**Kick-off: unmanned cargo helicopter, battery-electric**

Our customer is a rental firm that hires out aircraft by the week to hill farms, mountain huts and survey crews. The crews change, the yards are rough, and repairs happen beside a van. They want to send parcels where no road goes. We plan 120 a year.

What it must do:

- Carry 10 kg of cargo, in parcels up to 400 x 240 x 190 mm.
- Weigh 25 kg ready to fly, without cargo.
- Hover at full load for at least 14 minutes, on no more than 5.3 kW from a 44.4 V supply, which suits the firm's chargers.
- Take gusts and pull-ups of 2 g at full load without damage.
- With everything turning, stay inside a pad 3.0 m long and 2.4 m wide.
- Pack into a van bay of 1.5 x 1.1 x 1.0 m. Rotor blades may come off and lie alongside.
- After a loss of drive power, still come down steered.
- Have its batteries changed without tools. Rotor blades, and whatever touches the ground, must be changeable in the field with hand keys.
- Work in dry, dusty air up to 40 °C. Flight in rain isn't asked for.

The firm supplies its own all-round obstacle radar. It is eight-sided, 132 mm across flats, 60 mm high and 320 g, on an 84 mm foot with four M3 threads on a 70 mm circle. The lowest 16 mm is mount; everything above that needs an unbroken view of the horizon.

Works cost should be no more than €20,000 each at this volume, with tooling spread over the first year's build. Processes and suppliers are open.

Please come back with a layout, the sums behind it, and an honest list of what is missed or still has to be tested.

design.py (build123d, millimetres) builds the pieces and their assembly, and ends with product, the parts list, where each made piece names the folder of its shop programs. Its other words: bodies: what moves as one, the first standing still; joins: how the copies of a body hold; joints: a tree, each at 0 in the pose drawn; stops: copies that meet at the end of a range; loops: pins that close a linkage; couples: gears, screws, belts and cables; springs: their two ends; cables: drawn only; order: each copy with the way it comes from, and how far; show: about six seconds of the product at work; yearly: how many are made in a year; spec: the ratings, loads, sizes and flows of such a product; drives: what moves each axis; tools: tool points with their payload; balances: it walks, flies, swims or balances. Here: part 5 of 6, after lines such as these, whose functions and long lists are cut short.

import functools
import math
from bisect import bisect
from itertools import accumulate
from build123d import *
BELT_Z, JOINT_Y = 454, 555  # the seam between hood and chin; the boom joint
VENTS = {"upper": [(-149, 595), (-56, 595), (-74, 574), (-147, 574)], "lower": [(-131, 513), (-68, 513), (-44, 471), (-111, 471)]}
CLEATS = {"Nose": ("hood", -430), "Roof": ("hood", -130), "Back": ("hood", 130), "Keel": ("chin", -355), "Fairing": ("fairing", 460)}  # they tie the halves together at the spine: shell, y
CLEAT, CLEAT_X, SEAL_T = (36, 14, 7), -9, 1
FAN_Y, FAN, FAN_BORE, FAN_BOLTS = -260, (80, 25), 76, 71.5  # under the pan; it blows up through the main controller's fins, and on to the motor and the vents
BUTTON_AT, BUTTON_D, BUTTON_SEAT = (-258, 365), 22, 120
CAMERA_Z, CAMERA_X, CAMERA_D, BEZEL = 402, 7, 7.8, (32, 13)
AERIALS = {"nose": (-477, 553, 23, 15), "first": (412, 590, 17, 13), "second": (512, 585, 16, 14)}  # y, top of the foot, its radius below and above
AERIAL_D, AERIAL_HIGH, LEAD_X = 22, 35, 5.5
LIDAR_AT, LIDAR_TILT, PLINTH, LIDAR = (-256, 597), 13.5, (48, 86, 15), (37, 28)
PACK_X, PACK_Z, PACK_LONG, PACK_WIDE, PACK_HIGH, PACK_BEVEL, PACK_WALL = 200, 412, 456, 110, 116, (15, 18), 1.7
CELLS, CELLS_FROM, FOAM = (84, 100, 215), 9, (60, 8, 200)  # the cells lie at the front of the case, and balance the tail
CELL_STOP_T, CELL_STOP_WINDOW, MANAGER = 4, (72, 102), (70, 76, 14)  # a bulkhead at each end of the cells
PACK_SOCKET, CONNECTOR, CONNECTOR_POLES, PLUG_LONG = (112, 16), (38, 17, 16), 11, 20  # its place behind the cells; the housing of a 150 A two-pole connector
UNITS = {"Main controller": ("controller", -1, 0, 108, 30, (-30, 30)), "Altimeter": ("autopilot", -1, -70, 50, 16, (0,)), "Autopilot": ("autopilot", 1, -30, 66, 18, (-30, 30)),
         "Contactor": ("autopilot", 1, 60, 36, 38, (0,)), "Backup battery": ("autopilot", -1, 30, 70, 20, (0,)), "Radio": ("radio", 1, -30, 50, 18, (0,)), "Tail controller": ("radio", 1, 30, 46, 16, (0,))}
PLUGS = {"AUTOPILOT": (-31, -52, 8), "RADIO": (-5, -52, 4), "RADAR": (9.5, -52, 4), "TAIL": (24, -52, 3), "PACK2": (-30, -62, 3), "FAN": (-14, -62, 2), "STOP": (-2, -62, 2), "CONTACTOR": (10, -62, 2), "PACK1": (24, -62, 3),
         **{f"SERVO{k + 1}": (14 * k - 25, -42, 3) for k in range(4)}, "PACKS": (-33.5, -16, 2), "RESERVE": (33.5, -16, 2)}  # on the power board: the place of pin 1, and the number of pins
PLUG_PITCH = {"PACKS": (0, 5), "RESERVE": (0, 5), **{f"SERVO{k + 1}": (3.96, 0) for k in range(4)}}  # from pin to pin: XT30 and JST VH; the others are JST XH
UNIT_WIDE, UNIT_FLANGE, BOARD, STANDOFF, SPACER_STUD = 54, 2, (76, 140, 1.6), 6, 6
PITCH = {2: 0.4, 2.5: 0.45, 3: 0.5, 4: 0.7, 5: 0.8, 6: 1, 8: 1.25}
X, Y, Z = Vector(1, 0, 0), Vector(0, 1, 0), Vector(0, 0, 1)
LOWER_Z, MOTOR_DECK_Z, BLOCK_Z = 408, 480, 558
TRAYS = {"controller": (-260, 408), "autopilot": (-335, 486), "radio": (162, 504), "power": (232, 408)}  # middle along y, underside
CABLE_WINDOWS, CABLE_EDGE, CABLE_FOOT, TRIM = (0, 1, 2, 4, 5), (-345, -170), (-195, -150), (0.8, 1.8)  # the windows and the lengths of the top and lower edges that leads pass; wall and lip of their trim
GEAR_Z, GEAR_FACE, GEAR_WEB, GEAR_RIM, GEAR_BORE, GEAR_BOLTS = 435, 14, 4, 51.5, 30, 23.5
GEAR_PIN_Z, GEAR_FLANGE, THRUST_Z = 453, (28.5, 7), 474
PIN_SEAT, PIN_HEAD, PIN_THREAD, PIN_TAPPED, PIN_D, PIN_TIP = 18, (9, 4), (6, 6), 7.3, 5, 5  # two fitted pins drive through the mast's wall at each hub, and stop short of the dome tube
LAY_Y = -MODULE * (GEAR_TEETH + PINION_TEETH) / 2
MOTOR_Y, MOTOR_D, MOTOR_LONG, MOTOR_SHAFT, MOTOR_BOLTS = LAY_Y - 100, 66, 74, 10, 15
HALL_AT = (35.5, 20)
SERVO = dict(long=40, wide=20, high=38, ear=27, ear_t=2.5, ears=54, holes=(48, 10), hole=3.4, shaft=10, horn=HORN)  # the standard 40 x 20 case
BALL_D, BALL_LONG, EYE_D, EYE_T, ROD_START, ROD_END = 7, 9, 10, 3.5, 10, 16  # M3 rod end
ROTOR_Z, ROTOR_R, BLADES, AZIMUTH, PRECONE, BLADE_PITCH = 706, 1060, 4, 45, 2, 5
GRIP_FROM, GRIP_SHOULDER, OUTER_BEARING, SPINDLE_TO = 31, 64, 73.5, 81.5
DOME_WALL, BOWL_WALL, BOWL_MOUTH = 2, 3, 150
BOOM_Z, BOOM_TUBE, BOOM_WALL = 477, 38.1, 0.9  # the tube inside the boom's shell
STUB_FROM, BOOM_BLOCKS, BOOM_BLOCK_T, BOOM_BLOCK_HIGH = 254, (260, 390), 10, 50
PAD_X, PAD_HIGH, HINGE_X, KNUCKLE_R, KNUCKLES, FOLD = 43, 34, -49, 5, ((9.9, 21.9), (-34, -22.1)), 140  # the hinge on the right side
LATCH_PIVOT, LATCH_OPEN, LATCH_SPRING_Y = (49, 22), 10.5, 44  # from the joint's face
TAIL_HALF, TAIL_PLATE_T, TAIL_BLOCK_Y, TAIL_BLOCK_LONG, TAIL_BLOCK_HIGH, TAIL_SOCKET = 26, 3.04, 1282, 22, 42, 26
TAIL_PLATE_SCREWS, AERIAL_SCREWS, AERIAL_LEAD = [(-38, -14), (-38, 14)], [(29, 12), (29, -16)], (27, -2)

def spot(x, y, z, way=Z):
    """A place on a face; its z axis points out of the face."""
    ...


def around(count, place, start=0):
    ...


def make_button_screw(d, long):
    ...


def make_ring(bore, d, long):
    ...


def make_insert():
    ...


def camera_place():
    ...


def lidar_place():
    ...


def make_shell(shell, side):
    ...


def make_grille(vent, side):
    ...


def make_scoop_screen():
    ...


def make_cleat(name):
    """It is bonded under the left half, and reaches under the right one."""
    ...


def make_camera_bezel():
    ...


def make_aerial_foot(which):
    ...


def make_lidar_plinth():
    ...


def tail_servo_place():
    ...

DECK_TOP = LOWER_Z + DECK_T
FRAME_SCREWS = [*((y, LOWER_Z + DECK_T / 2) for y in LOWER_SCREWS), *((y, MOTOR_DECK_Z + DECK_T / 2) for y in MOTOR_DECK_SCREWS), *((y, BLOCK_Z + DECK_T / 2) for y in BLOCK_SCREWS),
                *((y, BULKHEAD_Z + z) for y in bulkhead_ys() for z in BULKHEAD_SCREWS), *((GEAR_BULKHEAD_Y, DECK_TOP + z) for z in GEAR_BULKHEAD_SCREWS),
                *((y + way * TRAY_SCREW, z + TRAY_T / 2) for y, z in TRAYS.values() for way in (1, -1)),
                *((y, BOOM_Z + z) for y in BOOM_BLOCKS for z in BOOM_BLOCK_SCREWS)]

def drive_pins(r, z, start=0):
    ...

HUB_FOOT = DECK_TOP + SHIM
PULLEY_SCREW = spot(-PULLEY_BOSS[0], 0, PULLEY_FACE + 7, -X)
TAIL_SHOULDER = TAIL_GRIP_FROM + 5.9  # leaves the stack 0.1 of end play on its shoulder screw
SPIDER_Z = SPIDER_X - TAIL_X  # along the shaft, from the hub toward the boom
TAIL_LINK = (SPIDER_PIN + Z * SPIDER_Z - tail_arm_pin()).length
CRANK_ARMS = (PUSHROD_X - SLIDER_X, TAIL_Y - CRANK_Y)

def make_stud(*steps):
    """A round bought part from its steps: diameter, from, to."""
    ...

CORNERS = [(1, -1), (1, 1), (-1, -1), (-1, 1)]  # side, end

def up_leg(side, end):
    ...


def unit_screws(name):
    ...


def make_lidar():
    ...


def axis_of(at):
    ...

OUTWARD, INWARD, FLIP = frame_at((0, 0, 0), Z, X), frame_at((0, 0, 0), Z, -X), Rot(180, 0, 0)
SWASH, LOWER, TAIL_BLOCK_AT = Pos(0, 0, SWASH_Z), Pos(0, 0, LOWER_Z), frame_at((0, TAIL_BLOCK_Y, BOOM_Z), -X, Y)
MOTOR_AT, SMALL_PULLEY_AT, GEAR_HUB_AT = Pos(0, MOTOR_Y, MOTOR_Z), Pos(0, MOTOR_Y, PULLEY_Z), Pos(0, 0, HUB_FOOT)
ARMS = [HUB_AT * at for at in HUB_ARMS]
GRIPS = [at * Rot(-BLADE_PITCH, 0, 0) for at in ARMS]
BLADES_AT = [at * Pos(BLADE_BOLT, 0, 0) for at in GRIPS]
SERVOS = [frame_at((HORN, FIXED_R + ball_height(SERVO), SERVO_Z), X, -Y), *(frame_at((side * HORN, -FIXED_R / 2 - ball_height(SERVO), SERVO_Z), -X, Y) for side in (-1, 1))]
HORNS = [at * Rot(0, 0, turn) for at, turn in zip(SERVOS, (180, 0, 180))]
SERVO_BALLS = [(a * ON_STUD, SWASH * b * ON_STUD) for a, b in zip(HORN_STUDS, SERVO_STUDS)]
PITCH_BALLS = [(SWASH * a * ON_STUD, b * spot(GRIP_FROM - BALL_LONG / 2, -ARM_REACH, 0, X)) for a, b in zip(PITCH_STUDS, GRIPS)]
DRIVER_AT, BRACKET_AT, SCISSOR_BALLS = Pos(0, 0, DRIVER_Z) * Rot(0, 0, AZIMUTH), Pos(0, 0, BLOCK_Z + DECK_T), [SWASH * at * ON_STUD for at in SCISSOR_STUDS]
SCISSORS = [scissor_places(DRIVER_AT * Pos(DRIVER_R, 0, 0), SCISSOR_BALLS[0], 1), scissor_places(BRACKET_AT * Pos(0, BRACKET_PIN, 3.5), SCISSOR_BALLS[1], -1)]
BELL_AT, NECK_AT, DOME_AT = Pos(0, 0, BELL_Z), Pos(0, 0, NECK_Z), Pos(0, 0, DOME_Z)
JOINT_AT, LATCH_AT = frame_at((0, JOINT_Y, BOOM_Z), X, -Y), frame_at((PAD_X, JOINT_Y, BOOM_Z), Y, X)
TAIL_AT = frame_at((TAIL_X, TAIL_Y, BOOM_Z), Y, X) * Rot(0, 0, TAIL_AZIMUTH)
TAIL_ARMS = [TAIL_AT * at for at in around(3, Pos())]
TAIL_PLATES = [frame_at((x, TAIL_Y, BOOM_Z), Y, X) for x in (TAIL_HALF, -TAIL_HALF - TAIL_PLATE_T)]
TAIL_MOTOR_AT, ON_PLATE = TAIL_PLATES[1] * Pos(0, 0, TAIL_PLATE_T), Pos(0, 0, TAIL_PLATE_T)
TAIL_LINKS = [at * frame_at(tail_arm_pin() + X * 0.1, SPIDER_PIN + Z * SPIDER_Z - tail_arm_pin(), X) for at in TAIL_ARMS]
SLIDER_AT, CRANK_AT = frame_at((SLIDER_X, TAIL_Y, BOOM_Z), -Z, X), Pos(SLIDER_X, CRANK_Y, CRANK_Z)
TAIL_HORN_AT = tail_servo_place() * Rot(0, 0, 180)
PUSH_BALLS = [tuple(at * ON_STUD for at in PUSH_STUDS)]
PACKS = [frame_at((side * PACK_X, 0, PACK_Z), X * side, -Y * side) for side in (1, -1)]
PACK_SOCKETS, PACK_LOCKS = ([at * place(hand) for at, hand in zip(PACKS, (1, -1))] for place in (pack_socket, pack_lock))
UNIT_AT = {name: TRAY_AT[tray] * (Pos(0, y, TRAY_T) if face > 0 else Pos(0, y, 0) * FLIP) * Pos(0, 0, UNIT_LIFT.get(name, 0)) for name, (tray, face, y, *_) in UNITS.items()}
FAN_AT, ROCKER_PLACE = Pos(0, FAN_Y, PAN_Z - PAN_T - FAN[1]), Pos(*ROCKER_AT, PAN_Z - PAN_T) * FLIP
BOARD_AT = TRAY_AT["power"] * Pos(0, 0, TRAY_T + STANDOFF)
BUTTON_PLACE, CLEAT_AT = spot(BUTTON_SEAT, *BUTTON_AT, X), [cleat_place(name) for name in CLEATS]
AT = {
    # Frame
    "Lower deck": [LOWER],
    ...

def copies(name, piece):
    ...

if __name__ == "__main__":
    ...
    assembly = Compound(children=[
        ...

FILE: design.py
        *copies("Boom shell right", make_shell("boom", "right")),  # Boom shell right
        *copies("Shell screw", make_button_screw(3, 8)),  # Shell screw
        *copies("Upper grille left", make_grille("upper", "left")),  # Upper grille left
        *copies("Upper grille right", make_grille("upper", "right")),  # Upper grille right
        *copies("Lower grille left", make_grille("lower", "left")),  # Lower grille left
        *copies("Lower grille right", make_grille("lower", "right")),  # Lower grille right
        *copies("Nose cleat", make_cleat("Nose")),  # Nose cleat
        *copies("Roof cleat", make_cleat("Roof")),  # Roof cleat
        *copies("Back cleat", make_cleat("Back")),  # Back cleat
        *copies("Keel cleat", make_cleat("Keel")),  # Keel cleat
        *copies("Fairing cleat", make_cleat("Fairing")),  # Fairing cleat
        *copies("Cleat insert", make_insert()),  # Cleat insert
        *copies("Cleat seal", make_ring(3.2, 7, SEAL_T)),  # Cleat seal
        *copies("Cleat screw", make_button_screw(3, 8)),  # Cleat screw
        *copies("Scoop screen", make_scoop_screen()),  # Scoop screen
        *copies("Camera bezel", make_camera_bezel()),  # Camera bezel
        *copies("Camera", make_stud((CAMERA_D, -24, 1))),  # Camera
        *copies("Stop button", make_stud((BUTTON_D, -30, 0), (26, 0, 2.5), (19, 2.5, 5))),  # Stop button
        *copies("Button nut", make_ring(BUTTON_D, 27, 4)),  # Button nut
        *copies("Nose aerial foot", make_aerial_foot("nose")),  # Nose aerial foot
        *copies("First aerial foot", make_aerial_foot("first")),  # First aerial foot
        *copies("Second aerial foot", make_aerial_foot("second")),  # Second aerial foot
        *copies("Aerial", make_stud((17, -2, 0), (AERIAL_D, 0, AERIAL_HIGH))),  # Aerial
        *copies("Lidar plinth", make_lidar_plinth()),  # Lidar plinth
        *copies("Lidar", make_lidar()),  # Lidar
        *copies("Lidar screw", make_button_screw(3, 8)),  # Lidar screw
    ])


# ================= The product =================
def each(*names):
    return [f"{name}-{k + 1}" for name in names for k in range(len(AT[name]))]


def share(k, count, *names):
    """The copies that belong to the k-th of so many like units."""
    return [copy for name in names for i, copy in enumerate(each(name)) if i * count // len(AT[name]) == k]


def place_of(copy):
    name, _, k = copy.rpartition("-")
    return AT[name][int(k) - 1]


def pairs(first, second, how):
    """Joins each copy of the first to the copy of the second in the same unit."""
    a, b = each(first), each(second)
    return [[copy, b[i * len(b) // len(a)], how] for i, copy in enumerate(a)]


def thread(d, start, end, male=False):
    return {"male": male, "d": d, "pitch": PITCH[d], "from": list(start), "to": list(end)}


def pin_threads(z, start=0):
    return [thread(PIN_THREAD[0], at.position, (at * Pos(0, 0, -PIN_TAPPED)).position) for at in drive_pins(PIN_SEAT, z, start)]


def bolt_circle(r, depth, start=45):
    return [(at.position, at.position + Z * depth) for at in around(4, Pos(r, 0, 0), start)]


def shoulder_thread(_, long, d, threaded, *head):
    return thread(d, (0, 0, -long), (0, 0, -long - threaded), True)


def horn_thread(s):
    return thread(3, (s["horn"], 0, s["high"] + 6), (s["horn"], 0, s["high"] + 1))


def spacer_threads(long):
    return [thread(3, (0, 0, 0), (0, 0, -SPACER_STUD), True), thread(3, (0, 0, long), (0, 0, long - min(long - 1, 8)))]


def put(copies, way=Z, travel=30):
    return [{"put": [copies] if isinstance(copies, str) else copies, "from": [round(v, 5) for v in way], "travel": travel}]


def fit(copies, travel=None, way=1):
    """Screws, nuts and pins, each along its own axis; those that are parallel share a step."""
    by_axis = {}
    for copy in each(copies) if isinstance(copies, str) else copies:
        by_axis.setdefault(tuple(round(v, 5) for v in axis_of(place_of(copy)) * way), []).append(copy)
    return [step for axis, some in by_axis.items() for step in put(some, axis, travel or 22)]


def group(name, steps, way, travel):
    return [{"group": name, "steps": steps}, *put("@" + name, way, travel)]


def unit(k, name, *parts):
    return [f"{name} {part}-{k + 1}" for part in parts or ("inner", "outer")]


def link(name, rod, k, way, travel):
    """A rod with its two rod ends."""
    along = axis_of(AT[rod][k])
    return group(f"{rod} {k + 1}", [*put(f"{rod}-{k + 1}"), *put(unit(2 * k, name, "eye", "ball"), -along, 8), *put(unit(2 * k + 1, name, "eye", "ball"), along, 8)], way, travel)


def pitch_link_steps(k):
    """It comes down past the hub, beside its two seats, and then moves across onto them."""
    aside, out = ([round(v, 2) for v in (Rot(0, 0, 360 / BLADES * k + turn) * Pos(1.5, 0, 0)).position] for turn in (-67, 0))
    return [link("Pitch link", "Pitch rod", k, Z, 0)[0], {"put": [f"@Pitch rod {k + 1}"], "path": [aside, [0, 0, 20], out, [0, 0, 130]]}]


def servo_steps(ks):
    return [step for k in ks for way in [axis_of(SERVOS[k])] for step in (*put(share(k, 3, "Servo", "Servo horn"), way, 36), *fit(share(k, 3, "Servo screw")), *link("Servo link", "Servo rod", k, way, 12), *fit([f"Horn screw-{k + 1}"]))]


def scissor_steps(k, holder, out, travel):
    arm, rod, _ = (Plane(at).x_dir for at in SCISSORS[k])
    steps = [*put(holder), *put(f"Scissor arm-{k + 1}", out, 10), *put(f"Scissor link-{k + 1}", arm, 10), *fit(share(k, 2, "Scissor pin"), 14), *put(unit(k, "Scissor", "eye", "ball"), rod, 8)]
    return [*group(f"scissor {k + 1}", steps, (Z, -Y)[k], travel), *fit([f"Scissor screw-{k + 1}"], 15)]


def spindle_steps(k):
    out, mine = Plane(ARMS[k]).x_dir, functools.partial(share, k, BLADES)
    return [*put(mine("Damper"), out, 10), *put(mine("Spindle"), out, 23), *fit(mine("Spindle pin"), 44)]


def grip_steps(k):
    out, mine = Plane(ARMS[k]).x_dir, functools.partial(share, k, BLADES)
    return [*put(mine("Stepped washer"), out, 54),
            *group(f"grip {k + 1}", [*put(mine("Grip")), *put(unit(k, "Root bearing"), -out, 14), *put(mine("Pitch arm"), -Plane(GRIPS[k]).y_dir, 5), *fit(mine("Pitch arm screw"))], out, 54),
            *put(unit(k, "Pull bearing", "race", "cage"), out, 80), *put(mine("Spindle shim"), out, 75), *put(unit(k, "Tip bearing"), out, 72), *put(mine("Spindle washer"), out, 65), *fit(mine("Spindle screw"), 80),
            *put(mine("Fork liner"), out, 40)]


def blade_steps(k):
    """The halves are bonded round the spar and its bush."""
    up, mine = axis_of(BLADES_AT[k]), functools.partial(share, k, BLADES)
    spar = group(f"spar {k + 1}", [*put(mine("Blade spar")), *put(mine("Blade bush"), up, 8)], up, 8)
    return group(f"blade {k + 1}", [*put(mine("Blade underside")), *spar, *put(mine("Main blade"), up, 8)], Plane(ARMS[k]).x_dir, 37)


def tail_grip_steps(k):
    out, mine, shims = Plane(TAIL_ARMS[k]).x_dir, functools.partial(share, k, 3), share(k, 3, "Tail shim")
    inside = [*put(mine("Tail grip")), *put(unit(2 * k, "Tail grip bearing"), -out, 6), *put(unit(k, "Tail pull bearing", "race", "cage"), out, 36), *put(shims[1], out, 32), *put(unit(2 * k + 1, "Tail grip bearing"), out, 32), *put(shims[2], out, 28)]
    return [*put(shims[0], out, 3), *group(f"tail grip {k + 1}", inside, out, 5), *fit(mine("Tail spindle screw"), 50), *put(mine("Tail fork liner"), out, 20)]


def tray_steps(k, tray):
    steps, screws = put(f"Tray-{k + 1}"), iter(each("Unit screw"))
    for name, (on, face, *_) in UNITS.items():
        mine = [next(screws) for _ in unit_screws(name)]
        if on == tray:
            steps += [*fit("Autopilot damper", 8) * (name == "Autopilot"), *fit("Altimeter spacer", 8) * (name == "Altimeter"), *put(f"{name}-1", Z * face, 5), *fit(mine)]
    return steps + [*fit("Board spacer", 8), *put("Power board-1", Z, 5), *fit("Board screw")] * (tray == "power")


def gear_side(k):
    """One skid with its two legs; it slides onto the cross tubes from the side."""
    steps = put(f"Skid-{k + 1}")
    for i in (2 * k, 2 * k + 1):
        up, mine = up_leg(*CORNERS[i]), functools.partial(share, i, 4)
        steps += [*put(mine("Knuckle"), up, 30), *fit(mine("Skid screw")), *fit(mine("Knuckle screw")), *put(mine("Leg"), up, 28), *fit(mine("Leg screw"), 5), *put(f"Rail clamp {('left', 'right')[k]}-{i % 2 + 1}", up, 165), *fit(mine("Clamp bolt"), 45), *fit(mine("Clamp nut"), 12), *put(mine("Leg socket"), up, 30)]
    return group(f"gear side {k + 1}", steps, X * (1, -1)[k], 40)


PACK_CASES = each("Pack case left", "Pack case right")


def pack_steps(k):
    mine = functools.partial(share, k, 2)
    cells = [*put(mine("Cell stack")), *put(mine("Cell pad")[0], Z, 5), *put(mine("Cell pad")[1], -Z, 5), *put(mine("Pack manager"), Y, 5), *put(mine("Cell bulkhead")[0], -Y, 5), *put(mine("Cell bulkhead")[1], Y, 16)]
    case = [*put(PACK_CASES[k]), *group(f"cells {k + 1}", cells, -Y, 240), *fit(mine("Pack socket"), 18), *fit(mine("Pack cap"), 16), *fit(mine("Pack screw"), 30)]
    return [*group(f"pack {k + 1}", case, -Y, 400), *fit(mine("Pack lock"), 12), *fit(mine("Pack plug"), 16)]


def cleat_steps(shell):
    return [step for k, (name, (on, _)) in enumerate(CLEATS.items(), 1) if on == shell
            for step in group(f"{name} cleat", [*put(f"{name} cleat-1"), *fit([f"Cleat insert-{k}"], 7)], -axis_of(CLEAT_AT[k - 1]), 6)]


def shell_steps(side, way):
    hood = [*put(f"Hood {side}-1"), *put([f"{vent.title()} grille {side}-1" for vent in VENTS], -way, 20), *fit([f"Scoop screen-{1 + (side == 'right')}"], 4)]
    if side == "right":
        return [*put("Fairing right-1", way, 100), *put("Chin right-1", way, 150), *group("hood right", hood, way, 120)]
    chin = [*put("Chin left-1"), *fit("Stop button", 32), *fit("Button nut", 32)]
    return [step for shell, steps, travel in (("fairing", put("Fairing left-1"), 120), ("chin", chin, 170), ("hood", hood, 140)) for step in group(f"{shell} left", steps + cleat_steps(shell), way, travel)]


def frame_steps(k):
    """A side frame with the spacers of the shells and the trim of its windows; it goes onto the decks' dowels."""
    spacers, trims = (each(*names)[k::2] for names in ([f"{post} spacer" for post in ("Hood", "Waist", "Hip", "Jaw", "Cheek", "Flank", "Fairing")], [f"Window trim {n + 1}" for n in CABLE_WINDOWS]))
    return fit(each("Frame dowel")[k::2], 10) + group(f"side frame {k + 1}", [*put(f"Side frame-{k + 1}"), *fit(spacers, 8), *fit(each("Spacer nut")[k::2], 6), {"put": trims, "in_place": "wound"}, *put(f"Edge trim-{k + 1}", Z, 4), *put(f"Lower trim-{k + 1}", -Z, 4)], X * (1, -1)[k], 24)


def frame_screws(k, start=0, count=len(FRAME_SCREWS)):
    return fit(each("Frame screw")[k::2][start:start + count])


DECK_SCREWS = len(FRAME_SCREWS) - 2 * len(TRAYS) - 2 * len(BOOM_BLOCKS)

CORE = [*put("Lower deck-1"), *put(unit(0, "Mast bearing"), Z, 9), *put(unit(0, "Layshaft bearing"), Z, 9), *put("Hall sensor-1", Z, 5), *fit("Hall screw"),
        *put(each("Saddle"), -Z, 5), *fit("Saddle screw", 28), *put(each("Gear tube"), X, 170), *put("Gear shim-1", Z, 3),
        *group("gear", [*put("Gear hub-1"), *put("Main gear-1", -Z, 30), *fit("Gear washer", 10), *fit("Gear screw", 26), *put(each("Speed magnet"), -Z, 12)], Z, 10), *put("Layshaft-1", Z, 36),
        *group("pulley", [*put("Big pulley-1"), *put("Freewheel-1", Z, 24), *put("Freewheel-2", Z, 13)], Z, 45), *put("Layshaft shim-1", Z, 8), *put(unit(0, "Lift bearing", "race", "cage"), Z, 5),
        *put("Gear bulkhead-1", Y, 12), *put("Motor deck-1", Z, 12), *group("layshaft cap", [*put("Layshaft cap-1"), *put(unit(1, "Layshaft bearing"), -Z, 8)], Z, 10), *fit("Cap screw"),
        *group("front servos", [*put("Servo bulkhead-1"), *servo_steps((1, 2))], Z, 5), *group("rear servo", [*put("Servo bulkhead-2"), *servo_steps((0,))], Z, 5),
        *group("bearing block", [*put("Bearing block-1"), *put(unit(1, "Mast bearing"), Z, 9)], Z, 50), *frame_steps(1), *frame_screws(1, 0, DECK_SCREWS),
        *(step for k, tray in enumerate(TRAYS) for step in group(f"{tray} tray", tray_steps(k, tray), X, 90) + frame_screws(1, DECK_SCREWS + 2 * k, 2)),
        *group("stub", [*put("Boom stub-1"), *put("Boom block-2", -Y, 150), *put("Boom block-1", -Y, 15), *put("Joint bulkhead-1", Y, 25)], X, 90), *frame_screws(1, DECK_SCREWS + 2 * len(TRAYS)), *frame_steps(0), *frame_screws(0),
        *group("motor", [*put("Motor mount-1"), *put(each("Main stator", "Main bell"), Z, 52), *fit("Motor screw"), *fit("Motor key", 4), *put("Small pulley-1", -Z, 36), *fit("Pulley screw")], Z, 55), {"put": ["Belt-1"], "in_place": "wound"},
        *fit("Mount washer", 3), *fit("Mount screw")]
HEAD = [*put("Mast-1", Z, 160), *fit(each("Hub pin")[:2], 16), *fit("Gear pinch screw"), *put("Tube foot-1", -Z, 5), *fit("Foot screw"),
        *group("swashplate", [*put("Turning ring-1"), *put(each("Swash ball", "Swash socket"), Z, 20), *put(unit(0, "Swash bearing"), -Z, 9), *put("Fixed ring-1", -Z, 10)], Z, 172), *fit("Fixed ring screw"),
        *scissor_steps(1, "Scissor bracket-1", -Y, 25), *fit("Bracket screw"), *scissor_steps(0, "Swash driver-1", Plane(DRIVER_AT).x_dir, 162), *fit("Driver screw", 8),
        *group("hub", [*put("Hub-1"), *(step for k in range(BLADES) for step in spindle_steps(k))], Z, 75), *fit(each("Hub pin")[2:], 22), *fit("Hub pinch screw"), *(step for k in range(BLADES) for step in grip_steps(k)),
        *(step for k in range(BLADES) for step in pitch_link_steps(k)), *fit("Turning ring screw"), *fit("Pitch link screw"), *fit("Pitch link nut", 4.5),
        *put("Dome tube-1", Z, 372), *fit("Foot set screw", 7), *group("bell", [*put("Dome bell-1"), *put(unit(0, "Dome bearing"), -Z, 30), *put(unit(0, "Steady bearing"), -Z, 9), *fit("Flange screw", 10)], Z, 56), *fit("Bell screw", 14)]
DOME = [*group("dome", [*put("Dome neck-1"), *put("Dome base-1", Z, 5), *put("Dome grommet-1", Z, 34), *put("Radar-1", Z, 72), *fit("Radar screw", 12), *put("Dome cap-1", Z, 10), *fit("Dome screw", 77)], Z, 16), *fit("Neck screw", 10)]
TAIL = [*put("Boom tube-1"), *put("Joint bulkhead-2", -Y, 25),
        *group("sleeve", [*put("Boom sleeve-1"), *put(each("Tail servo", "Tail horn"), -Z, 30), *fit("Tail servo screw", 8)], Y, 210), *put("Tail block-1", Y, 30),
        *put("Boom shell left-1", X, 45), *put("Boom shell right-1", -X, 45), *put("Lower fin-1", -Z, 10), *put("Upper fin-1", Z, 10),
        *group("tail motor", [*put("Tail plate right-1"), *put(each("Tail stator", "Tail bell"), X, 50), *fit("Tail motor screw")], -X, 60),
        *group("left plate", [*put("Tail plate left-1"), *put(unit(0, "Tail bearing"), X, 6), *put("Blade aerial-1", X, 3), *fit("Aerial screw")], X, 10), *fit("Tail plate screw"),
        *group("slider", [*put("Tail slider-1"), *put(unit(0, "Slider bearing"), -X, 7), *put("Tail spider-1", -X, 15), *put("Spider bush-1", -X, 7), *put("Spider bush-2", X, 7), *fit("Slider pin", 12)], -X, 44),
        *put("Crank shim-1", -Z, 3), *group("crank", [*put("Bell crank-1"), *put(unit(0, "Crank bearing"), Z, 5)], -Z, 8), *put("Crank shim-2", -Z, 3), *fit("Crank screw"),
        *link("Pushrod", "Pushrod", 0, -Z, 12), *fit("Pushrod screw", 15), *put("Servo cover-1", -Z, 25), *fit("Cover screw", 14),
        *group("tail head", [*put("Tail hub-1"), *(step for k in range(3) for step in tail_grip_steps(k))], -X, 15), *fit("Tail hub screw", 9), *fit("Tail link", 3), *fit("Tail link bush", 3), *fit("Tail link screw", 6),
        *(step for k in range(3) for step in put(f"Tail blade-{k + 1}", Plane(TAIL_ARMS[k]).x_dir, 16)), *fit("Tail blade bolt", 24), *fit("Tail blade nut", 8)]
LATCH = [*put("Latch keeper-1", X, 5), *fit("Keeper screw"), *group("latch", [*put("Latch base-1"), *put("Latch spring-1", X, 12), *put("Latch hook-1", X, 14), *fit("Latch pin", 60)], X, 6), *fit("Latch screw")]
GEAR = [*fit("Pan spacer", 8), *group("pan", [*put("Belly pan-1"), *put("Fan-1", -Z, 5), *fit("Fan screw", 38), *fit("Fan nut", 10), *fit("Reserve switch", 13)], -Z, 15), *fit("Pan screw"),
        *gear_side(0), *put(each("Cargo rail"), -X, 25), *put(["Front hook-1", "Rear hook-1"], -X, 260), *put(["Front hook-2", "Rear hook-2"], -X, 40), *gear_side(1), *fit("Pack dock", 3), *fit("Dock screw"),
        *group("lid", [*put("Box lid-1"), *put("Box board-1", -Z, 35)], -Z, 5), *fit("Hook washer", 3), *fit("Hook screw"), *group("tub", [*put("Box tub-1"), *put("Box board-2", Z, 200), *put(each("Zip", "Zip slider"), Z, 10)], -Z, 10), {"put": each("Tub strap"), "in_place": "wound"}]
SKIN = [*shell_steps("left", X), *shell_steps("right", -X), *fit("Shell screw"), *fit("Cleat seal", 3), *fit("Cleat screw"),
        *put("Camera bezel-1", axis_of(camera_place()), 5), *fit("Camera", 28), *put(each("Nose aerial foot", "First aerial foot", "Second aerial foot"), Z, 15), *fit("Aerial", 5),
        *group("lidar", [*put("Lidar plinth-1"), *fit("Lidar", 3), *fit("Lidar screw")], axis_of(lidar_place()), 15)]
ORDER = [*CORE, *HEAD, *GEAR, *SKIN, *group("boom", TAIL, Y, 15), *fit("Hinge pin", 26), *LATCH, *DOME, *pack_steps(0), *pack_steps(1),
         *(step for k in range(BLADES) for step in blade_steps(k)), *fit("Blade collar", 4), *fit("Blade bolt", 53), *fit("Blade washer", 12), *fit("Blade nut", 11)]

BODIES = {
    "frame": ["Lower deck-1"],
    "main rotor": each("Mast", "Mast bearing inner", "Lift bearing race", "Gear shim", "Gear hub", "Main gear", "Gear washer", "Gear screw", "Gear pinch screw", "Speed magnet", "Swash driver", "Driver screw", "Hub", "Hub pin", "Hub pinch screw",
                       "Damper", "Spindle", "Spindle pin", "Stepped washer", "Root bearing inner", "Pull bearing race", "Spindle shim", "Tip bearing inner", "Spindle washer", "Spindle screw", "Dome bearing inner", "Steady bearing inner") + ["Scissor pin-1"],
    "layshaft": each("Layshaft", "Layshaft shim", "Layshaft bearing inner", "Freewheel", "Big pulley"),
    "motor": each("Main bell", "Motor key", "Small pulley", "Pulley screw"),
    "swash ball": each("Swash ball"),
    "turning ring": each("Turning ring", "Swash socket", "Swash bearing inner", "Turning ring screw") + share(0, 2, "Scissor screw", "Scissor ball") + each("Pitch link ball")[::2],
    "fixed ring": each("Fixed ring", "Swash bearing outer", "Fixed ring screw") + share(1, 2, "Scissor screw", "Scissor ball") + each("Servo link ball")[1::2],
    **{f"scissor arm {k + 1}": share(k, 2, "Scissor arm") for k in range(2)},
    **{f"scissor link {k + 1}": [*share(k, 2, "Scissor link", "Scissor eye"), f"Scissor pin-{2 * k + 2}"] for k in range(2)},
    **{f"horn {k + 1}": [*share(k, 3, "Servo horn", "Horn screw"), f"Servo link ball-{2 * k + 1}"] for k in range(3)},
    **{f"servo link {k + 1}": share(k, 3, "Servo rod", "Servo link eye") for k in range(3)},
    **{f"grip {k + 1}": [*share(k, BLADES, "Grip", "Root bearing outer", "Pull bearing cage", "Tip bearing outer", "Pitch arm", "Pitch arm screw", "Pitch link screw", "Pitch link nut", "Fork liner", "Blade collar", "Blade bolt", "Blade washer", "Blade nut"), f"Pitch link ball-{2 * k + 2}"] for k in range(BLADES)},
    **{f"pitch link {k + 1}": share(k, BLADES, "Pitch rod", "Pitch link eye") for k in range(BLADES)},
    **{f"blade {k + 1}": share(k, BLADES, "Main blade", "Blade underside", "Blade spar", "Blade bush") for k in range(BLADES)},
    "boom": ["Joint bulkhead-2", "Hinge pin-1", *each("Latch base", "Latch pin", "Latch spring", "Latch screw", "Boom tube", "Boom sleeve", "Boom shell left", "Boom shell right", "Lower fin", "Upper fin", "Servo cover", "Cover screw", "Tail block", "Tail plate left",
             "Tail plate right", "Tail plate screw", "Tail stator", "Tail motor screw", "Tail bearing outer", "Blade aerial", "Aerial screw", "Crank bearing inner", "Crank shim", "Crank screw", "Tail servo", "Tail servo screw")],
    "latch": each("Latch hook"),
    "tail rotor": each("Tail bell", "Tail bearing inner", "Tail hub", "Tail hub screw", "Tail grip bearing inner", "Tail pull bearing race", "Tail shim", "Tail spindle screw"),
    "spider": each("Tail spider", "Spider bush", "Slider bearing inner") + each("Tail link screw", "Tail link bush")[1::2],
    "slider": each("Tail slider", "Slider bearing outer", "Slider pin"),
    "crank": [*each("Bell crank", "Crank bearing outer"), "Pushrod ball-2", "Pushrod screw-2"],
    "tail horn": ["Tail horn-1", "Pushrod ball-1", "Pushrod screw-1"],
    "pushrod": each("Pushrod", "Pushrod eye"),
    **{f"tail grip {k + 1}": [*share(k, 3, "Tail grip", "Tail grip bearing outer", "Tail pull bearing cage", "Tail fork liner", "Tail blade", "Tail blade bolt", "Tail blade nut"), f"Tail link screw-{2 * k + 1}", f"Tail link bush-{2 * k + 1}"] for k in range(3)},
    **{f"tail link {k + 1}": share(k, 3, "Tail link") for k in range(3)},
}

# Screws in metal threads that have no lock nut are set with thread locker.
PRESSED = [("Layshaft bearing inner", "Layshaft"), ("Freewheel", "Big pulley"), ("Freewheel", "Layshaft"), ("Root bearing outer", "Grip"), ("Tip bearing outer", "Grip"), ("Pull bearing cage", "Grip"), ("Latch pin", "Latch base"),
           ("Tail grip bearing outer", "Tail grip"), ("Tail pull bearing cage", "Tail grip"), ("Slider pin", "Tail slider"), ("Spider bush", "Tail spider"), ("Swash socket", "Turning ring"), ("Spindle pin", "Hub"), ("Blade bush", "Blade spar")]
PUSHED = [("Mast bearing inner", "Mast"), ("Lift bearing race", "Mast"), ("Dome bearing inner", "Mast"), ("Steady bearing inner", "Mast"), ("Lift bearing cage", "Motor deck"), ("Root bearing inner", "Spindle"),
          ("Tail bearing inner", "Tail bell"), ("Tail grip bearing inner", "Tail spindle screw"), ("Pack plug", "Pack socket"), ("Reserve switch", "Belly pan")]
# Rings that would be pulled or shaken out of a plain seat are set in retaining compound.
COMPOUNDED = [("Swash bearing inner", "Turning ring"), ("Swash bearing outer", "Fixed ring"), ("Dome bearing outer", "Dome bell"), ("Steady bearing outer", "Dome bell"), ("Tail bearing outer", "Tail plate left"),
              ("Slider bearing outer", "Tail slider"), ("Slider bearing inner", "Tail spider"), ("Crank bearing outer", "Bell crank")]
BONDED = [("Blade spar", "Main blade"), ("Blade spar", "Blade underside"), ("Main blade", "Blade underside"), ("Cell bulkhead", "Cell stack"), ("Speed magnet", "Main gear"),
          ("Boom block", "Boom stub"), ("Saddle", "Gear tube"), ("Leg", "Leg socket"), ("Leg", "Knuckle"), ("Rail clamp left", "Cargo rail"), ("Rail clamp right", "Cargo rail"), ("Boom tube", "Tail block"), ("Boom sleeve", "Boom tube"), ("Boom shell left", "Boom sleeve"), ("Boom shell right", "Boom sleeve"),
          ("Boom shell left", "Boom shell right"), ("Lower fin", "Boom shell left"), ("Lower fin", "Boom shell right"), ("Upper fin", "Boom shell left"), ("Upper fin", "Boom shell right"),
          *((f"{vent.title()} grille {side}", f"Hood {side}") for vent in VENTS for side in ("left", "right")), ("Camera bezel", "Chin left"), ("Camera", "Camera bezel"), ("Nose aerial foot", "Hood left"), ("Lidar plinth", "Hood left"),
          ("First aerial foot", "Fairing left"), ("Second aerial foot", "Fairing left"), ("Cell pad", "Cell stack"), ("Pack manager", "Cell stack"),
          *((f"{name} cleat", f"{shell.title()} left") for name, (shell, _) in CLEATS.items()), *((f"Window trim {k + 1}", "Side frame") for k in CABLE_WINDOWS), ("Edge trim", "Side frame"), ("Lower trim", "Side frame")]
JOINS = [*(join for a, b in PRESSED + PUSHED for join in pairs(a, b, "press")), *(join for a, b in COMPOUNDED + BONDED for join in pairs(a, b, "glue")),
         *([a, b, "press"] for a, b in (("Mast bearing outer-1", "Lower deck-1"), ("Mast bearing outer-2", "Bearing block-1"), ("Layshaft bearing outer-1", "Lower deck-1"), ("Layshaft bearing outer-2", "Layshaft cap-1"), ("Hinge pin-1", "Joint bulkhead-2"), ("Hinge pin-2", "Joint bulkhead-1"))),
         *([pin, holder, "press"] for pin, holder in zip(each("Scissor pin"), ("Swash driver-1", "Scissor link-1", "Scissor bracket-1", "Scissor link-2"))),
         *([insert, f"{name} cleat-1", "press"] for insert, name in zip(each("Cleat insert"), CLEATS)),  # set with heat
         *([f"Leg socket-{k + 1}", f"Gear tube-{k % 2 + 1}", "glue"] for k in range(4)),
         *([copy, case, "glue"] for k, case in enumerate(PACK_CASES) for copy in share(k, 2, "Cell bulkhead", "Pack socket")),
         *([hook, f"Cargo rail-{k + 1}", "glue"] for k, end in enumerate(("Front", "Rear")) for hook in each(f"{end} hook")),
         *([dowel, deck, "press"] for k, deck in enumerate(each("Lower deck", "Motor deck", "Bearing block")) for dowel in share(k, 3, "Frame dowel")),
         *([hub, "Mast-1", "clamp"] for hub in each("Hub", "Gear hub")),
         *([a, b, "glue"] for a, b in (("Boom stub-1", "Joint bulkhead-1"), ("Boom tube-1", "Joint bulkhead-2"), ("Boom shell left-1", "Joint bulkhead-2"), ("Boom shell right-1", "Joint bulkhead-2"), ("Scoop screen-1", "Hood left-1"), ("Scoop screen-2", "Hood right-1"),
                                       ("Aerial-1", "Nose aerial foot-1"), ("Aerial-2", "First aerial foot-1"), ("Aerial-3", "Second aerial foot-1"))),
         ["Box board-2", "Box tub-1", "rests"], ["Zip-1", "Box lid-1", "sew"], ["Zip-1", "Box tub-1", "sew"], *([strap, "Box lid-1", "sew"] for strap in each("Tub strap"))]


def joint(name, kind, on, moves, at, span=None, **more):
    return {"name": name, "type": kind, "on": on, "moves": moves, "at": at.position, "axis": axis_of(at), **({"range": span} if span else {}), **more}


def loop(first, second, at, kind=None):
    return {"between": [first, second], "at": at.position, "axis": axis_of(at), **({"type": kind} if kind else {})}


def lifting(horn):
    """A servo's axis, turned so that a positive angle lifts the ball."""
    return Location(Plane(horn.position, z_dir=Plane(horn).x_dir.cross(Z)))


LOCKED = {"boom fold": 0}
JOINTS = [
    joint("main rotor", "hinge", "frame", "main rotor", spot(0, 0, BLOCK_Z, -Z)),
    joint("layshaft", "hinge", "frame", "layshaft", spot(0, LAY_Y, GEAR_Z, -Z)),
    joint("motor", "hinge", "frame", "motor", MOTOR_AT * FLIP),
    joint("swash lift", "slide", "main rotor", "swash ball", SWASH, [-10, 10]),
    joint("swash", "ball", "swash ball", "turning ring", SWASH, {"tilt": [-9, 9], "lean": [-9, 9], "turn": [-5, 5]}),
    joint("swash bearing", "hinge", "turning ring", "fixed ring", SWASH),
    *(joint(f"scissor root {k + 1}", "hinge", on, f"scissor arm {k + 1}", SCISSORS[k][0]) for k, on in enumerate(("main rotor", "frame"))),
    *(joint(f"scissor elbow {k + 1}", "hinge", f"scissor arm {k + 1}", f"scissor link {k + 1}", SCISSORS[k][1]) for k in range(2)),
    *(joint(f"servo {k + 1}", "hinge", "frame", f"horn {k + 1}", lifting(HORNS[k]), [-37, 37]) for k in range(3)),
    *(joint(f"servo link {k + 1}", "ball", f"horn {k + 1}", f"servo link {k + 1}", SERVO_BALLS[k][0]) for k in range(3)),
    *(joint(f"blade pitch {k + 1}", "hinge", "main rotor", f"grip {k + 1}", ARMS[k] * Pos(GRIP_SHOULDER, 0, 0) * INWARD, [-22, 22]) for k in range(BLADES)),
    *(joint(f"pitch link {k + 1}", "ball", "turning ring", f"pitch link {k + 1}", PITCH_BALLS[k][0]) for k in range(BLADES)),
    *(joint(f"blade fold {k + 1}", "hinge", f"grip {k + 1}", f"blade {k + 1}", BLADES_AT[k], [-90, 90], holds_by=[f"Grip-{k + 1}", f"Main blade-{k + 1}"]) for k in range(BLADES)),
    joint("boom fold", "hinge", "frame", "boom", spot(HINGE_X, JOINT_Y, BOOM_Z), [0, FOLD], after={"latch": LATCH_OPEN}, holds_by=["Latch hook-1", "Latch keeper-1"]),
    joint("latch", "hinge", "boom", "latch", LATCH_AT * spot(LATCH_PIVOT[1], 0, LATCH_PIVOT[0] - PAD_X, Y), [0, LATCH_OPEN]),
    joint("tail rotor", "hinge", "boom", "tail rotor", TAIL_MOTOR_AT * FLIP, after=LOCKED),
    joint("tail slide", "slide", "tail rotor", "spider", TAIL_AT * Pos(0, 0, SPIDER_Z), [-4, 4], after=LOCKED),
    joint("slider bearing", "hinge", "spider", "slider", SLIDER_AT),
    joint("tail servo", "hinge", "boom", "tail horn", TAIL_HORN_AT, [-22, 22], after=LOCKED),
    joint("pushrod", "ball", "tail horn", "pushrod", PUSH_BALLS[0][0]),
    joint("bell crank", "hinge", "boom", "crank", CRANK_AT),
    *(joint(f"tail pitch {k + 1}", "hinge", "tail rotor", f"tail grip {k + 1}", TAIL_ARMS[k] * Pos(TAIL_SHOULDER, 0, 0) * INWARD, [-17, 17], after=LOCKED) for k in range(3)),
    *(joint(f"tail link {k + 1}", "hinge", f"tail grip {k + 1}", f"tail link {k + 1}", TAIL_LINKS[k]) for k in range(3)),
]
LOOPS = [
    *(loop(f"servo link {k + 1}", "fixed ring", SERVO_BALLS[k][1], "ball") for k in range(3)),
    *(loop(f"scissor link {k + 1}", body, SCISSOR_BALLS[k], "ball") for k, body in enumerate(("turning ring", "fixed ring"))),
    *(loop(f"pitch link {k + 1}", f"grip {k + 1}", PITCH_BALLS[k][1], "ball") for k in range(BLADES)),
    loop("pushrod", "crank", PUSH_BALLS[0][1], "ball"),
    {**loop("crank", "slider", CRANK_AT * Pos(0.5, CRANK_ARMS[1], 2), "slot"), "along": Y},
    *(loop(f"tail link {k + 1}", "spider", TAIL_LINKS[k] * Pos(TAIL_LINK, 0, 0)) for k in range(3)),
]


def flight(turn, servos, yaw):
    return {"move": {"main rotor": turn, "tail rotor": 2 * turn, **{f"servo {k}": angle for k, angle in enumerate(servos, 1)}, "tail servo": yaw, **LOCKED}, "seconds": 1.2, "steady": True}

def jack(name, end, x):
    """A pin in the socket at a module's front (-1) or rear (1), and the way out of it."""
    face, long = UNITS[name][1], UNITS[name][3]
    return UNIT_AT[name].position + Vector(x, end * (long / 2 + 3), face * (UNIT_FLANGE + 8)), Y * end


def plug(name, pin=None):
    """The middle of a plug on the power board, or one of its pins."""
    x, y, pins = PLUGS[name]
    return (BOARD_AT * Pos(x, y, BOARD[2])).position + Vector(*PLUG_PITCH.get(name, (2.5, 0))) * ((pins - 1) / 2 if pin is None else pin - 1), Z


def lead(at, x, y, z, way=Z):
    """Where a lead leaves a piece, in that piece's frame."""
    end = at * spot(x, y, z, way)
    return end.position, axis_of(end)


def cable(d, colour, start, end, *between):
    points = [start[0], *map(Vector, between), end[0]]
    ways = [start[1], *(((b - a).normalized() + (c - b).normalized()).normalized() for a, b, c in zip(points, points[1:], points[2:])), -end[1]]
    return {"d": d, "finish": colour + " rubber", "through": [["boom" if p.Y > JOINT_Y else "frame", p, way] for p, way in zip(points, ways)]}


AWG6, AWG4 = 7.5, 9.5  # over their silicone


def pack_leads(pack, hand):
    """Inside a pack: both poles of the cells to the manager behind them, and from there, with its CAN lead, to the socket."""
    def at(x, y, aft):
        return (pack * Pos(x, y, hand * (CELLS_FROM - aft))).position

    outward, back, high, socket, turn = Plane(pack).x_dir, CONNECTOR[2] - PACK_WIDE / 2, PACK_SOCKET[1], CELLS_FROM + PACK_SOCKET[0], 33
    poles = [cable(AWG6, colour, (at(x, 46, 0), Y), (at(x, 46 - 2 * turn, MANAGER[2]), Y), *(at(x, 46 - turn + turn * math.cos(a), MANAGER[2] + turn * math.sin(a)) for a in map(math.radians, (30, 80, 130))))
             for colour, x in (("red", 29), ("black", -29))]
    return poles + [cable(d, colour, (at(back + r, high, MANAGER[2]), Y), (at(back, high, socket + aside), outward), at(back + r, high, socket + aside - 1.2 * r), at(back + 0.6 * r, high, socket + aside - 0.25 * r))
                    for d, colour, aside in ((AWG6, "red", -CONNECTOR_POLES), (3, "grey", 0), (AWG6, "black", CONNECTOR_POLES)) for r in [turn + CONNECTOR_POLES + aside]]


def pack_pole(k, aside):
    """A pole at the back of a pack's plug: 1 in front, -1 behind, 0 for the signal pins."""
    return lead(PACK_SOCKETS[k], aside * CONNECTOR_POLES, 0, PLUG_LONG)


# Supply rails
#   44.4 V, 120 A in the hover, laid out for 200 A: both packs in parallel, each behind its 125 A fuse; 6 AWG inside and outside the packs, plus to the contactor and minus to the main controller.
#   44.4 V switched: through the contactor's 200 A fuse to the main controller (4 AWG), and through its 40 A tap to the tail controller (4 mm2).
#   44.4 V, 10 A tap: from ahead of the contactor to the power board (1.5 mm2), which makes the other rails, each from a converter of its own.
#   Flight rail, 12 V, 3 A (2 A drawn): autopilot, and behind their own fuses the radio and the contactor's coil. The autopilot feeds lidar, altimeter and camera.
#   Second 12 V rail, 3 A (1.2 A drawn): radar and fan, each behind its own fuse.
#   8.4 V, 4 x 5 A and 7 A at the limit: a rail for each servo, on a 10 A plug.
#   Reserve, 7.4 V, 30 A: joins the flight rail and all four servo rails through diodes, so that autopilot and swashplate work on after a cut; the tail motor still lacks a reserve. The board keeps it charged; the rocker in the pan switches it.
# Drivers and inputs
#   Main motor: three 6 AWG phases from the main controller, whose governor reads the Hall sensor; its throttle comes from the autopilot.
#   Tail motor: 3 x 1.5 mm2 in PTFE from the tail controller, through the boom tube; its throttle comes by CAN.
#   Servos: three-core leads from the board, with the autopilot's four PWM outputs. Radio and radar: four-core, supply and CAN. Pack managers: three-core, CAN. Fan: two-core, on with the packs.
#   Stop button: two-core, in series with the contactor's coil; it cuts both motors.
# The three leads that cross the boom's joint each have a loop ahead of it, which pays out 92 mm for the fold.
# The leads are tied to the frame every 100 mm, and those of the shells have plugs; ties and plugs are left undrawn
CABLES = [
    *pack_leads(PACKS[0], 1), *pack_leads(PACKS[1], -1),
    cable(AWG6, "red", pack_pole(0, 1), jack("Contactor", 1, 17), (91, 81, 438), (80, 20, 458), (79, -122, 484), (55, -201, 510), (27, -227, 507)),  # left pack, plus
    cable(AWG6, "red", pack_pole(1, 1), jack("Contactor", 1, -17), (-91, 81, 438), (-80, 20, 458), (-77, -122, 480), (-56, -200, 508), (-26, -228, 506)),  # right pack, plus
    cable(AWG6, "black", pack_pole(0, -1), jack("Main controller", 1, 13), (85, 112, 424), (64, 60, 414), (64, -10, 405), (63, -114, 419), (57, -151, 405), (22, -179, 397)),  # left pack, minus
    cable(AWG6, "black", pack_pole(1, -1), jack("Main controller", 1, -13), (-85, 112, 424), (-64, 60, 414), (-64, -10, 405), (-65, -116, 419), (-56, -152, 404), (-23, -178, 397)),  # right pack, minus
    cable(3, "grey", pack_pole(0, 0), plug("PACK1"), (95, 114, 436), (55, 135, 456), (29, 163, 452)),  # left pack, CAN
    cable(3, "grey", pack_pole(1, 0), plug("PACK2"), (-95, 114, 436), (-55, 135, 456), (-29, 163, 452)),  # right pack, CAN
    cable(AWG4, "red", jack("Contactor", -1, -16), jack("Main controller", -1, -17), (-17, -326, 503), (-18, -346, 496), (-18, -362, 479), (-19, -369, 447), (-21, -366, 430), (-20, -352, 409), (-18, -329, 399)),  # contactor to main controller
    cable(AWG6, "black", jack("Main controller", -1, -8), lead(MOTOR_AT, -8, -30.5, 4.5, -Y), (-8, -342, 405), (-8, -353, 425), (-8, -346, 447), (-8, -324, 458), (-8, -282, 452), (-8, -267, 459), (-8, -250, 486), (-8, -238, 498), (-8, -228, 502)),  # main motor, phase 1
    cable(AWG6, "black", jack("Main controller", -1, 0), lead(MOTOR_AT, 0, -30.5, 4.5, -Y), (0, -343, 406), (0, -353, 426), (0, -346, 446), (0, -325, 456), (0, -280, 447), (0, -264, 455), (0, -247, 489), (0, -238, 498), (0, -228, 502)),  # main motor, phase 2
    cable(AWG6, "black", jack("Main controller", -1, 8), lead(MOTOR_AT, 8, -30.5, 4.5, -Y), (8, -342, 405), (8, -353, 425), (8, -346, 446), (8, -322, 457), (8, -281, 452), (8, -267, 459), (8, -251, 486), (8, -239, 498), (8, -229, 502)),  # main motor, phase 3
    cable(3.5, "red", jack("Contactor", -1, -2), jack("Tail controller", 1, -8), (-9, -314, 516), (-29, -300, 531), (-53, -249, 527), (-62, -120, 494), (-64, 120, 478), (-62, 225, 508), (-32, 248, 528)),  # tail controller, plus
    cable(3.5, "black", jack("Main controller", 1, -3), jack("Tail controller", 1, -16), (-4, -184, 404), (-12, -172, 424), (-44, -130, 440), (-68, -60, 452), (-66, 60, 456), (-58, 150, 470), (-58, 220, 500), (-41, 241, 522)),  # tail controller, minus
    cable(2.5, "red", jack("Contactor", -1, 4), plug("PACKS", 2), (2, -312, 520), (-22, -304, 538), (-50, -250, 534), (-56, -120, 488), (-54, 150, 478), (-48, 205, 466), (-35, 220, 452)),  # power board, plus
    cable(2.5, "black", jack("Main controller", 1, 3), plug("PACKS", 1), (2, -185, 404), (-6, -170, 424), (-42, -120, 434), (-72, -60, 446), (-70, 60, 450), (-58, 160, 460), (-46, 205, 456), (-35, 215, 446)),  # power board, minus
    cable(5, "black", jack("Tail controller", 1, 14), lead(TAIL_MOTOR_AT, -20, 0, 4.5, -X), (37, 250, 526), (69, 239, 506), (62, 206, 480), (22, 214, 478), (4, 256, 481), (0, 520, 481), (0, 590, 481), (-2, 1230, 481), (0, 1277, 477)),  # tail motor
    cable(5, "red", jack("Backup battery", 1, 18), plug("RESERVE"), (31, -239, 467), (54, -211, 469), (52, -118, 484), (52, 151, 469), (51, 198, 466), (37, 216, 453)),  # reserve battery
    cable(2.5, "grey", lead(ROCKER_PLACE, 0, 0, -11, -Z), jack("Backup battery", 1, -18), (-64, -218, 420), (-44, -234, 458), (-22, -250, 472)),  # reserve switch
    cable(5, "grey", jack("Autopilot", 1, 17), plug("AUTOPILOT"), (27, -304, 512), (67, -261, 500), (60, -120, 470), (60, 70, 470), (24, 135, 462), (-18, 176, 452)),  # autopilot: supply, CAN and four PWM lines
    cable(3.5, "grey", plug("STOP"), lead(BUTTON_PLACE, 0, 0, -30, -Z), (4, 162, 464), (40, 130, 474), (66, 60, 478), (66, -120, 458), (64, -215, 430), (70, -250, 385)),  # stop button
    cable(3, "grey", plug("CONTACTOR"), jack("Contactor", -1, 17), (14, 164, 474), (40, 140, 486), (48, 60, 488), (48, -180, 490), (54, -282, 500), (38, -313, 504)),  # contactor coil
    cable(2, "grey", plug("FAN"), lead(FAN_AT, 0, 12, FAN[1] - 2), (-16, 162, 446), (-42, 132, 440), (-50, 80, 412), (-48, 20, 400), (-36, -100, 375), (-11, -194, 374), (-1, -225, 373), (0, -244, 374)),  # fan
    cable(3, "orange", plug("SERVO1"), lead(SERVOS[0], -10, -10, 6, -X), (-20, 180, 478), (-20, 130, 492), (-22, 90, 495), (-20, 79, 512), (-8, 80, 524)),  # rear servo
    cable(3, "orange", plug("SERVO2"), lead(SERVOS[1], 0, -22, 0, -Z), (-10, 180, 470), (-40, 130, 484), (-50, 60, 490), (-52, -81, 505), (-40, -107, 519), (-17, -90, 516)),  # right servo
    cable(3, "orange", plug("SERVO3"), lead(SERVOS[2], 0, -22, 0, -Z), (12, 180, 466), (42, 125, 481), (56, 60, 493), (55, -80, 505), (39, -108, 519), (17, -90, 515)),  # left servo
    cable(3, "orange", plug("SERVO4"), lead(tail_servo_place(), 7.5, -19, 5, X), (20, 202, 452), (14, 250, 446), (10, 306, 443), (6, 440, 414), (4, 462, 432), (0, 440, 450), (-4, 418, 432), (-6, 440, 413), (0, 520, 430), (0, 590, 430), (8, 900, 450), (19, 1070, 461), (21, 1120, 462), (22, 1150, 471)),  # tail servo
    cable(3.5, "grey", plug("RADIO"), jack("Radio", -1, -6), (-4, 171, 471), (-6, 130, 486), (-6, 87, 492), (-6, 80, 507), (-6, 86, 518)),  # radio
    cable(3.5, "grey", plug("RADAR"), lead(DOME_AT, 0, 0, BOWL_WALL, -Z), (14, 166, 452), (6, 100, 434), (2, 62, 412), (0, 34, 385), (0, 16, 375), (0, 3, 381), (0, 0, 402), (0, 0, 436)),  # radar
    cable(3, "grey", plug("TAIL"), jack("Tail controller", 1, 3), (24, 188, 469), (14, 227, 487), (7, 245, 510)),  # tail controller, CAN
    cable(3, "grey", jack("Autopilot", -1, 17), jack("Main controller", -1, 18), (18, -422, 496), (18, -402, 466), (19, -368, 450), (19, -352, 408)),  # throttle
    cable(2, "grey", lead(Pos(*HALL_AT, DECK_TOP), 0, -12, 2, -Y), jack("Main controller", 1, 20), (44, -4, 423), (48, -18, 410), (47, -48, 402), (45, -113, 417), (44, -152, 403), (32, -173, 405)),  # Hall sensor
    cable(3, "grey", jack("Altimeter", -1, 10), jack("Autopilot", -1, 10), (10, -448, 452), (10, -432, 496)),  # altimeter
    cable(2, "grey", lead(camera_place(), CAMERA_X, 0, -24, -Z), jack("Autopilot", -1, 3), (5, -450, 450), (3, -432, 498)),  # camera
    cable(3, "grey", lead(lidar_place(), 0, 0, PLINTH[2], -Z), jack("Autopilot", 1, 0), (5, -256, 598), (7, -259, 576), (4, -306, 558), (1, -311, 532)),  # lidar
    cable(2, "black", lead(Pos(0, *AERIALS["nose"][:2]), LEAD_X, 0, -2, -Z), jack("Autopilot", -1, -6), (5, -476, 534), (0, -456, 512)),  # nose aerial
    cable(2, "black", lead(Pos(0, *AERIALS["second"][:2]), LEAD_X, 0, -2, -Z), jack("Autopilot", 1, -12), (5, 509, 550), (-6, 470, 534), (-50, 260, 546), (-56, 0, 530), (-54, -280, 536), (-29, -312, 532)),  # second aerial
    cable(2, "black", lead(Pos(0, *AERIALS["first"][:2]), LEAD_X, 0, -2, -Z), jack("Radio", -1, -14), (5, 410, 572), (0, 360, 556), (-14, 129, 547), (-14, 91, 536)),  # first aerial
    cable(1.4, "black", lead(TAIL_PLATES[0], *AERIAL_LEAD, TAIL_PLATE_T, -Z), jack("Radio", -1, 4), (22, 1344, 486), (24, 1336, 489), (21, 1306, 479), (9, 1284, 476), (6, 1230, 472), (6, 590, 472), (6, 520, 472), (-4, 256, 473), (-8, 226, 468), (-8, 208, 482), (-12, 226, 496), (-16, 242, 481), (-22, 226, 470), (-48, 212, 484), (-50, 186, 526), (-20, 150, 542), (0, 110, 542), (3, 92, 530)),  # blade aerial
]

product = {
    "name": "Unmanned cargo helicopter",
    "yearly": 120,
    "pieces": {
        "Lower deck": {"folder": "lower_deck", "material": "aluminium 7075-T6", "finish": "#1f2022 anodised aluminium"},
        "Motor deck": {"folder": "motor_deck", "material": "aluminium 7075-T6", "finish": "#1f2022 anodised aluminium"},
        "Bearing block": {"folder": "bearing_block", "material": "aluminium 7075-T6", "finish": "#1f2022 anodised aluminium"},
        "Servo bulkhead": {"folder": "servo_bulkhead", "material": "aluminium 7075-T6", "finish": "#1f2022 anodised aluminium"},
        "Gear bulkhead": {"folder": "gear_bulkhead", "material": "aluminium 7075-T6", "finish": "#1f2022 anodised aluminium"},
        "Side frame": {"folder": "side_frame", "material": "aluminium 7075-T6", "finish": "#1f2022 anodised aluminium"},
        "Window trim 1": {"bought": "self-adhesive edge trim for 2 mm panels, EPDM, cut to length", "material": "rubber EPDM", "finish": "black rubber"},
        "Window trim 2": {"bought": "self-adhesive edge trim for 2 mm panels, EPDM, cut to length", "material": "rubber EPDM", "finish": "black rubber"},
        "Window trim 3": {"bought": "self-adhesive edge trim for 2 mm panels, EPDM, cut to length", "material": "rubber EPDM", "finish": "black rubber"},
        "Window trim 5": {"bought": "self-adhesive edge trim for 2 mm panels, EPDM, cut to length", "material": "rubber EPDM", "finish": "black rubber"},
        "Window trim 6": {"bought": "self-adhesive edge trim for 2 mm panels, EPDM, cut to length", "material": "rubber EPDM", "finish": "black rubber"},
        "Edge trim": {"bought": "self-adhesive edge trim for 2 mm panels, EPDM, 175 long", "material": "rubber EPDM", "finish": "black rubber"},
        "Lower trim": {"bought": "self-adhesive edge trim for 2 mm panels, EPDM, 45 long", "material": "rubber EPDM", "finish": "black rubber"},
        "Frame screw": {"bought": "ISO7380 M3x8"},
        "Frame dowel": {"bought": "ISO2338 3x8"},
        "Tray": {"folder": "tray", "material": "aluminium 7075-T6", "finish": "#1f2022 anodised aluminium"},
        "Boom block": {"folder": "boom_block", "material": "aluminium 7075-T6", "finish": "#1f2022 anodised aluminium"},
        "Boom stub": {"folder": "boom_stub", "material": "aluminium 6061-T6", "finish": "#1f2022 anodised aluminium"},
        "Mast": {"folder": "mast", "material": "alloy steel 42CrMo4", "finish": "blackened steel"},
        "Mast bearing inner": {"bought": "BEARING 6902"},
        "Mast bearing outer": {"bought": "BEARING 6902"},
        "Lift bearing race": {"bought": "thrust ball bearing 51102", "material": "steel", "finish": "steel"},
        "Lift bearing cage": {"bought": "thrust ball bearing 51102", "material": "steel", "finish": "steel"},
        "Gear shim": {"bought": "shim 15 x 19 x 0.5, picked for 0.05 of end play", "material": "steel", "finish": "steel"},
        "Gear hub": {"folder": "gear_hub", "material": "aluminium 7075-T6", "finish": "#1f2022 anodised aluminium", "threads": pin_threads(GEAR_PIN_Z - HUB_FOOT)},
        "Main gear": {"folder": "main_gear", "material": "case-hardening steel 16MnCr5", "finish": "blackened steel"},
        "Gear washer": {"bought": "ISO7089 M4"},
        "Gear screw": {"bought": "ISO4762 M4x12"},  # class 12.9, tightened to 3.8 N m; the wheel seats dry on its hub
        "Gear pinch screw": {"bought": "ISO4762 M4x20"},
        "Speed magnet": {"bought": "MAGNET 6x3"},
        "Hall sensor": {"bought": "Hall speed sensor 5 V", "material": "plastic", "finish": "black plastic", "grams": 3},
        "Hall screw": {"bought": "ISO7380 M3x10"},
        "Layshaft": {"folder": "layshaft", "material": "case-hardening steel 16MnCr5", "finish": "steel"},
        "Layshaft shim": {"bought": "shim 12 x 15.5 x 0.5, picked for 0.05 of end play", "material": "steel", "finish": "steel"},
        "Layshaft bearing inner": {"bought": "BEARING 6901"},
        "Layshaft bearing outer": {"bought": "BEARING 6901"},
        "Layshaft cap": {"folder": "layshaft_cap", "material": "aluminium 7075-T6", "finish": "#1f2022 anodised aluminium"},
        "Cap screw": {"bought": "ISO7380 M3x10"},
        "Freewheel": {"bought": "sprag clutch bearing CSK15, 15 x 35 x 11, 17 N m", "material": "steel", "finish": "steel", "grams": 50},
        "Big pulley": {"folder": "big_pulley", "material": "aluminium 7075-T6", "finish": "aluminium"},
        "Small pulley": {"bought": "timing pulley HTD 24-5M for a 20 belt, two flanges, bore 10 with keyway", "material": "aluminium", "finish": "aluminium", "threads": [thread(4, PULLEY_SCREW.position, PULLEY_SCREW.position + X * 6)]},
        "Motor key": {"bought": "parallel key DIN 6885 A 3 x 3 x 20", "material": "steel", "finish": "steel"},
        "Pulley screw": {"bought": "ISO4026 M4x6"},
        "Belt": {"bought": "toothed belt HTD 375-5M-20", "material": "rubber", "finish": "black rubber", "grams": 30},
        "Motor mount": {"folder": "motor_mount", "material": "aluminium 7075-T6", "finish": "#1f2022 anodised aluminium"},
        "Main stator": {"bought": "fan-cooled brushless outrunner motor 50 V 5 kW, 260 rpm a volt", "material": "steel", "finish": "copper", "grams": 680, "threads": [thread(4, *span) for span in bolt_circle(MOTOR_BOLTS, 8)]},
        "Main bell": {"bought": "fan-cooled brushless outrunner motor 50 V 5 kW, 260 rpm a volt", "material": "steel", "finish": "#a8281e paint", "grams": 420},
        "Motor screw": {"bought": "ISO4762 M4x10"},
        "Mount washer": {"bought": "ISO7089 M4"},
        "Mount screw": {"bought": "ISO4762 M4x14"},
        "Servo": {"bought": "brushless servo 8.4 V, 5 N m, 0.12 s for 60 degrees", "material": "aluminium", "finish": "#a8281e paint", "grams": 74},
        "Servo horn": {"bought": "brushless servo 8.4 V, 5 N m, 0.12 s for 60 degrees", "material": "aluminium", "finish": "aluminium", "grams": 6, "threads": [horn_thread(SERVO)]},
        "Servo screw": {"bought": "ISO7380 M3x8"},
        "Servo rod": {"folder": "servo_rod", "material": "stainless steel 303", "finish": "steel"},
        "Servo link eye": {"bought": "rod end M3 male", "material": "steel", "finish": "blackened steel", "threads": [thread(3, (ROD_START - 1, 0, 0), (ROD_END, 0, 0), True)]},
        "Servo link ball": {"bought": "rod end M3 male", "material": "steel", "finish": "steel"},
        "Horn screw": {"bought": "ISO4762 M3x14"},
        "Fixed ring screw": {"bought": "ISO4762 M3x16"},
        "Swash ball": {"bought": "polymer spherical bearing igubal EGLM-15", "material": "plastic", "finish": "yellow plastic"},
        "Swash socket": {"bought": "polymer spherical bearing igubal EGLM-15", "material": "plastic", "finish": "black plastic"},
        "Turning ring": {"folder": "turning_ring", "material": "aluminium 7075-T6", "finish": "#1f2022 anodised aluminium"},
        "Swash bearing inner": {"bought": "thin ball bearing 6806-2RS, 30 x 42 x 7", "material": "steel", "finish": "steel"},
        "Swash bearing outer": {"bought": "thin ball bearing 6806-2RS, 30 x 42 x 7", "material": "steel", "finish": "steel"},
        "Fixed ring": {"folder": "fixed_ring", "material": "aluminium 7075-T6", "finish": "#1f2022 anodised aluminium"},
        "Scissor bracket": {"folder": "scissor_bracket", "material": "aluminium 7075-T6", "finish": "#1f2022 anodised aluminium"},
        "Bracket screw": {"bought": "ISO4762 M3x14"},
        "Swash driver": {"folder": "swash_driver", "material": "aluminium 7075-T6", "finish": "#1f2022 anodised aluminium"},
        "Driver screw": {"bought": "ISO4026 M4x6"},
        "Scissor arm": {"folder": "scissor_arm", "material": "phosphor bronze", "finish": "bronze"},
        "Scissor link": {"folder": "scissor_link", "material": "aluminium 7075-T6", "finish": "#1f2022 anodised aluminium"},
        "Scissor pin": {"bought": "ISO2338 3x12"},
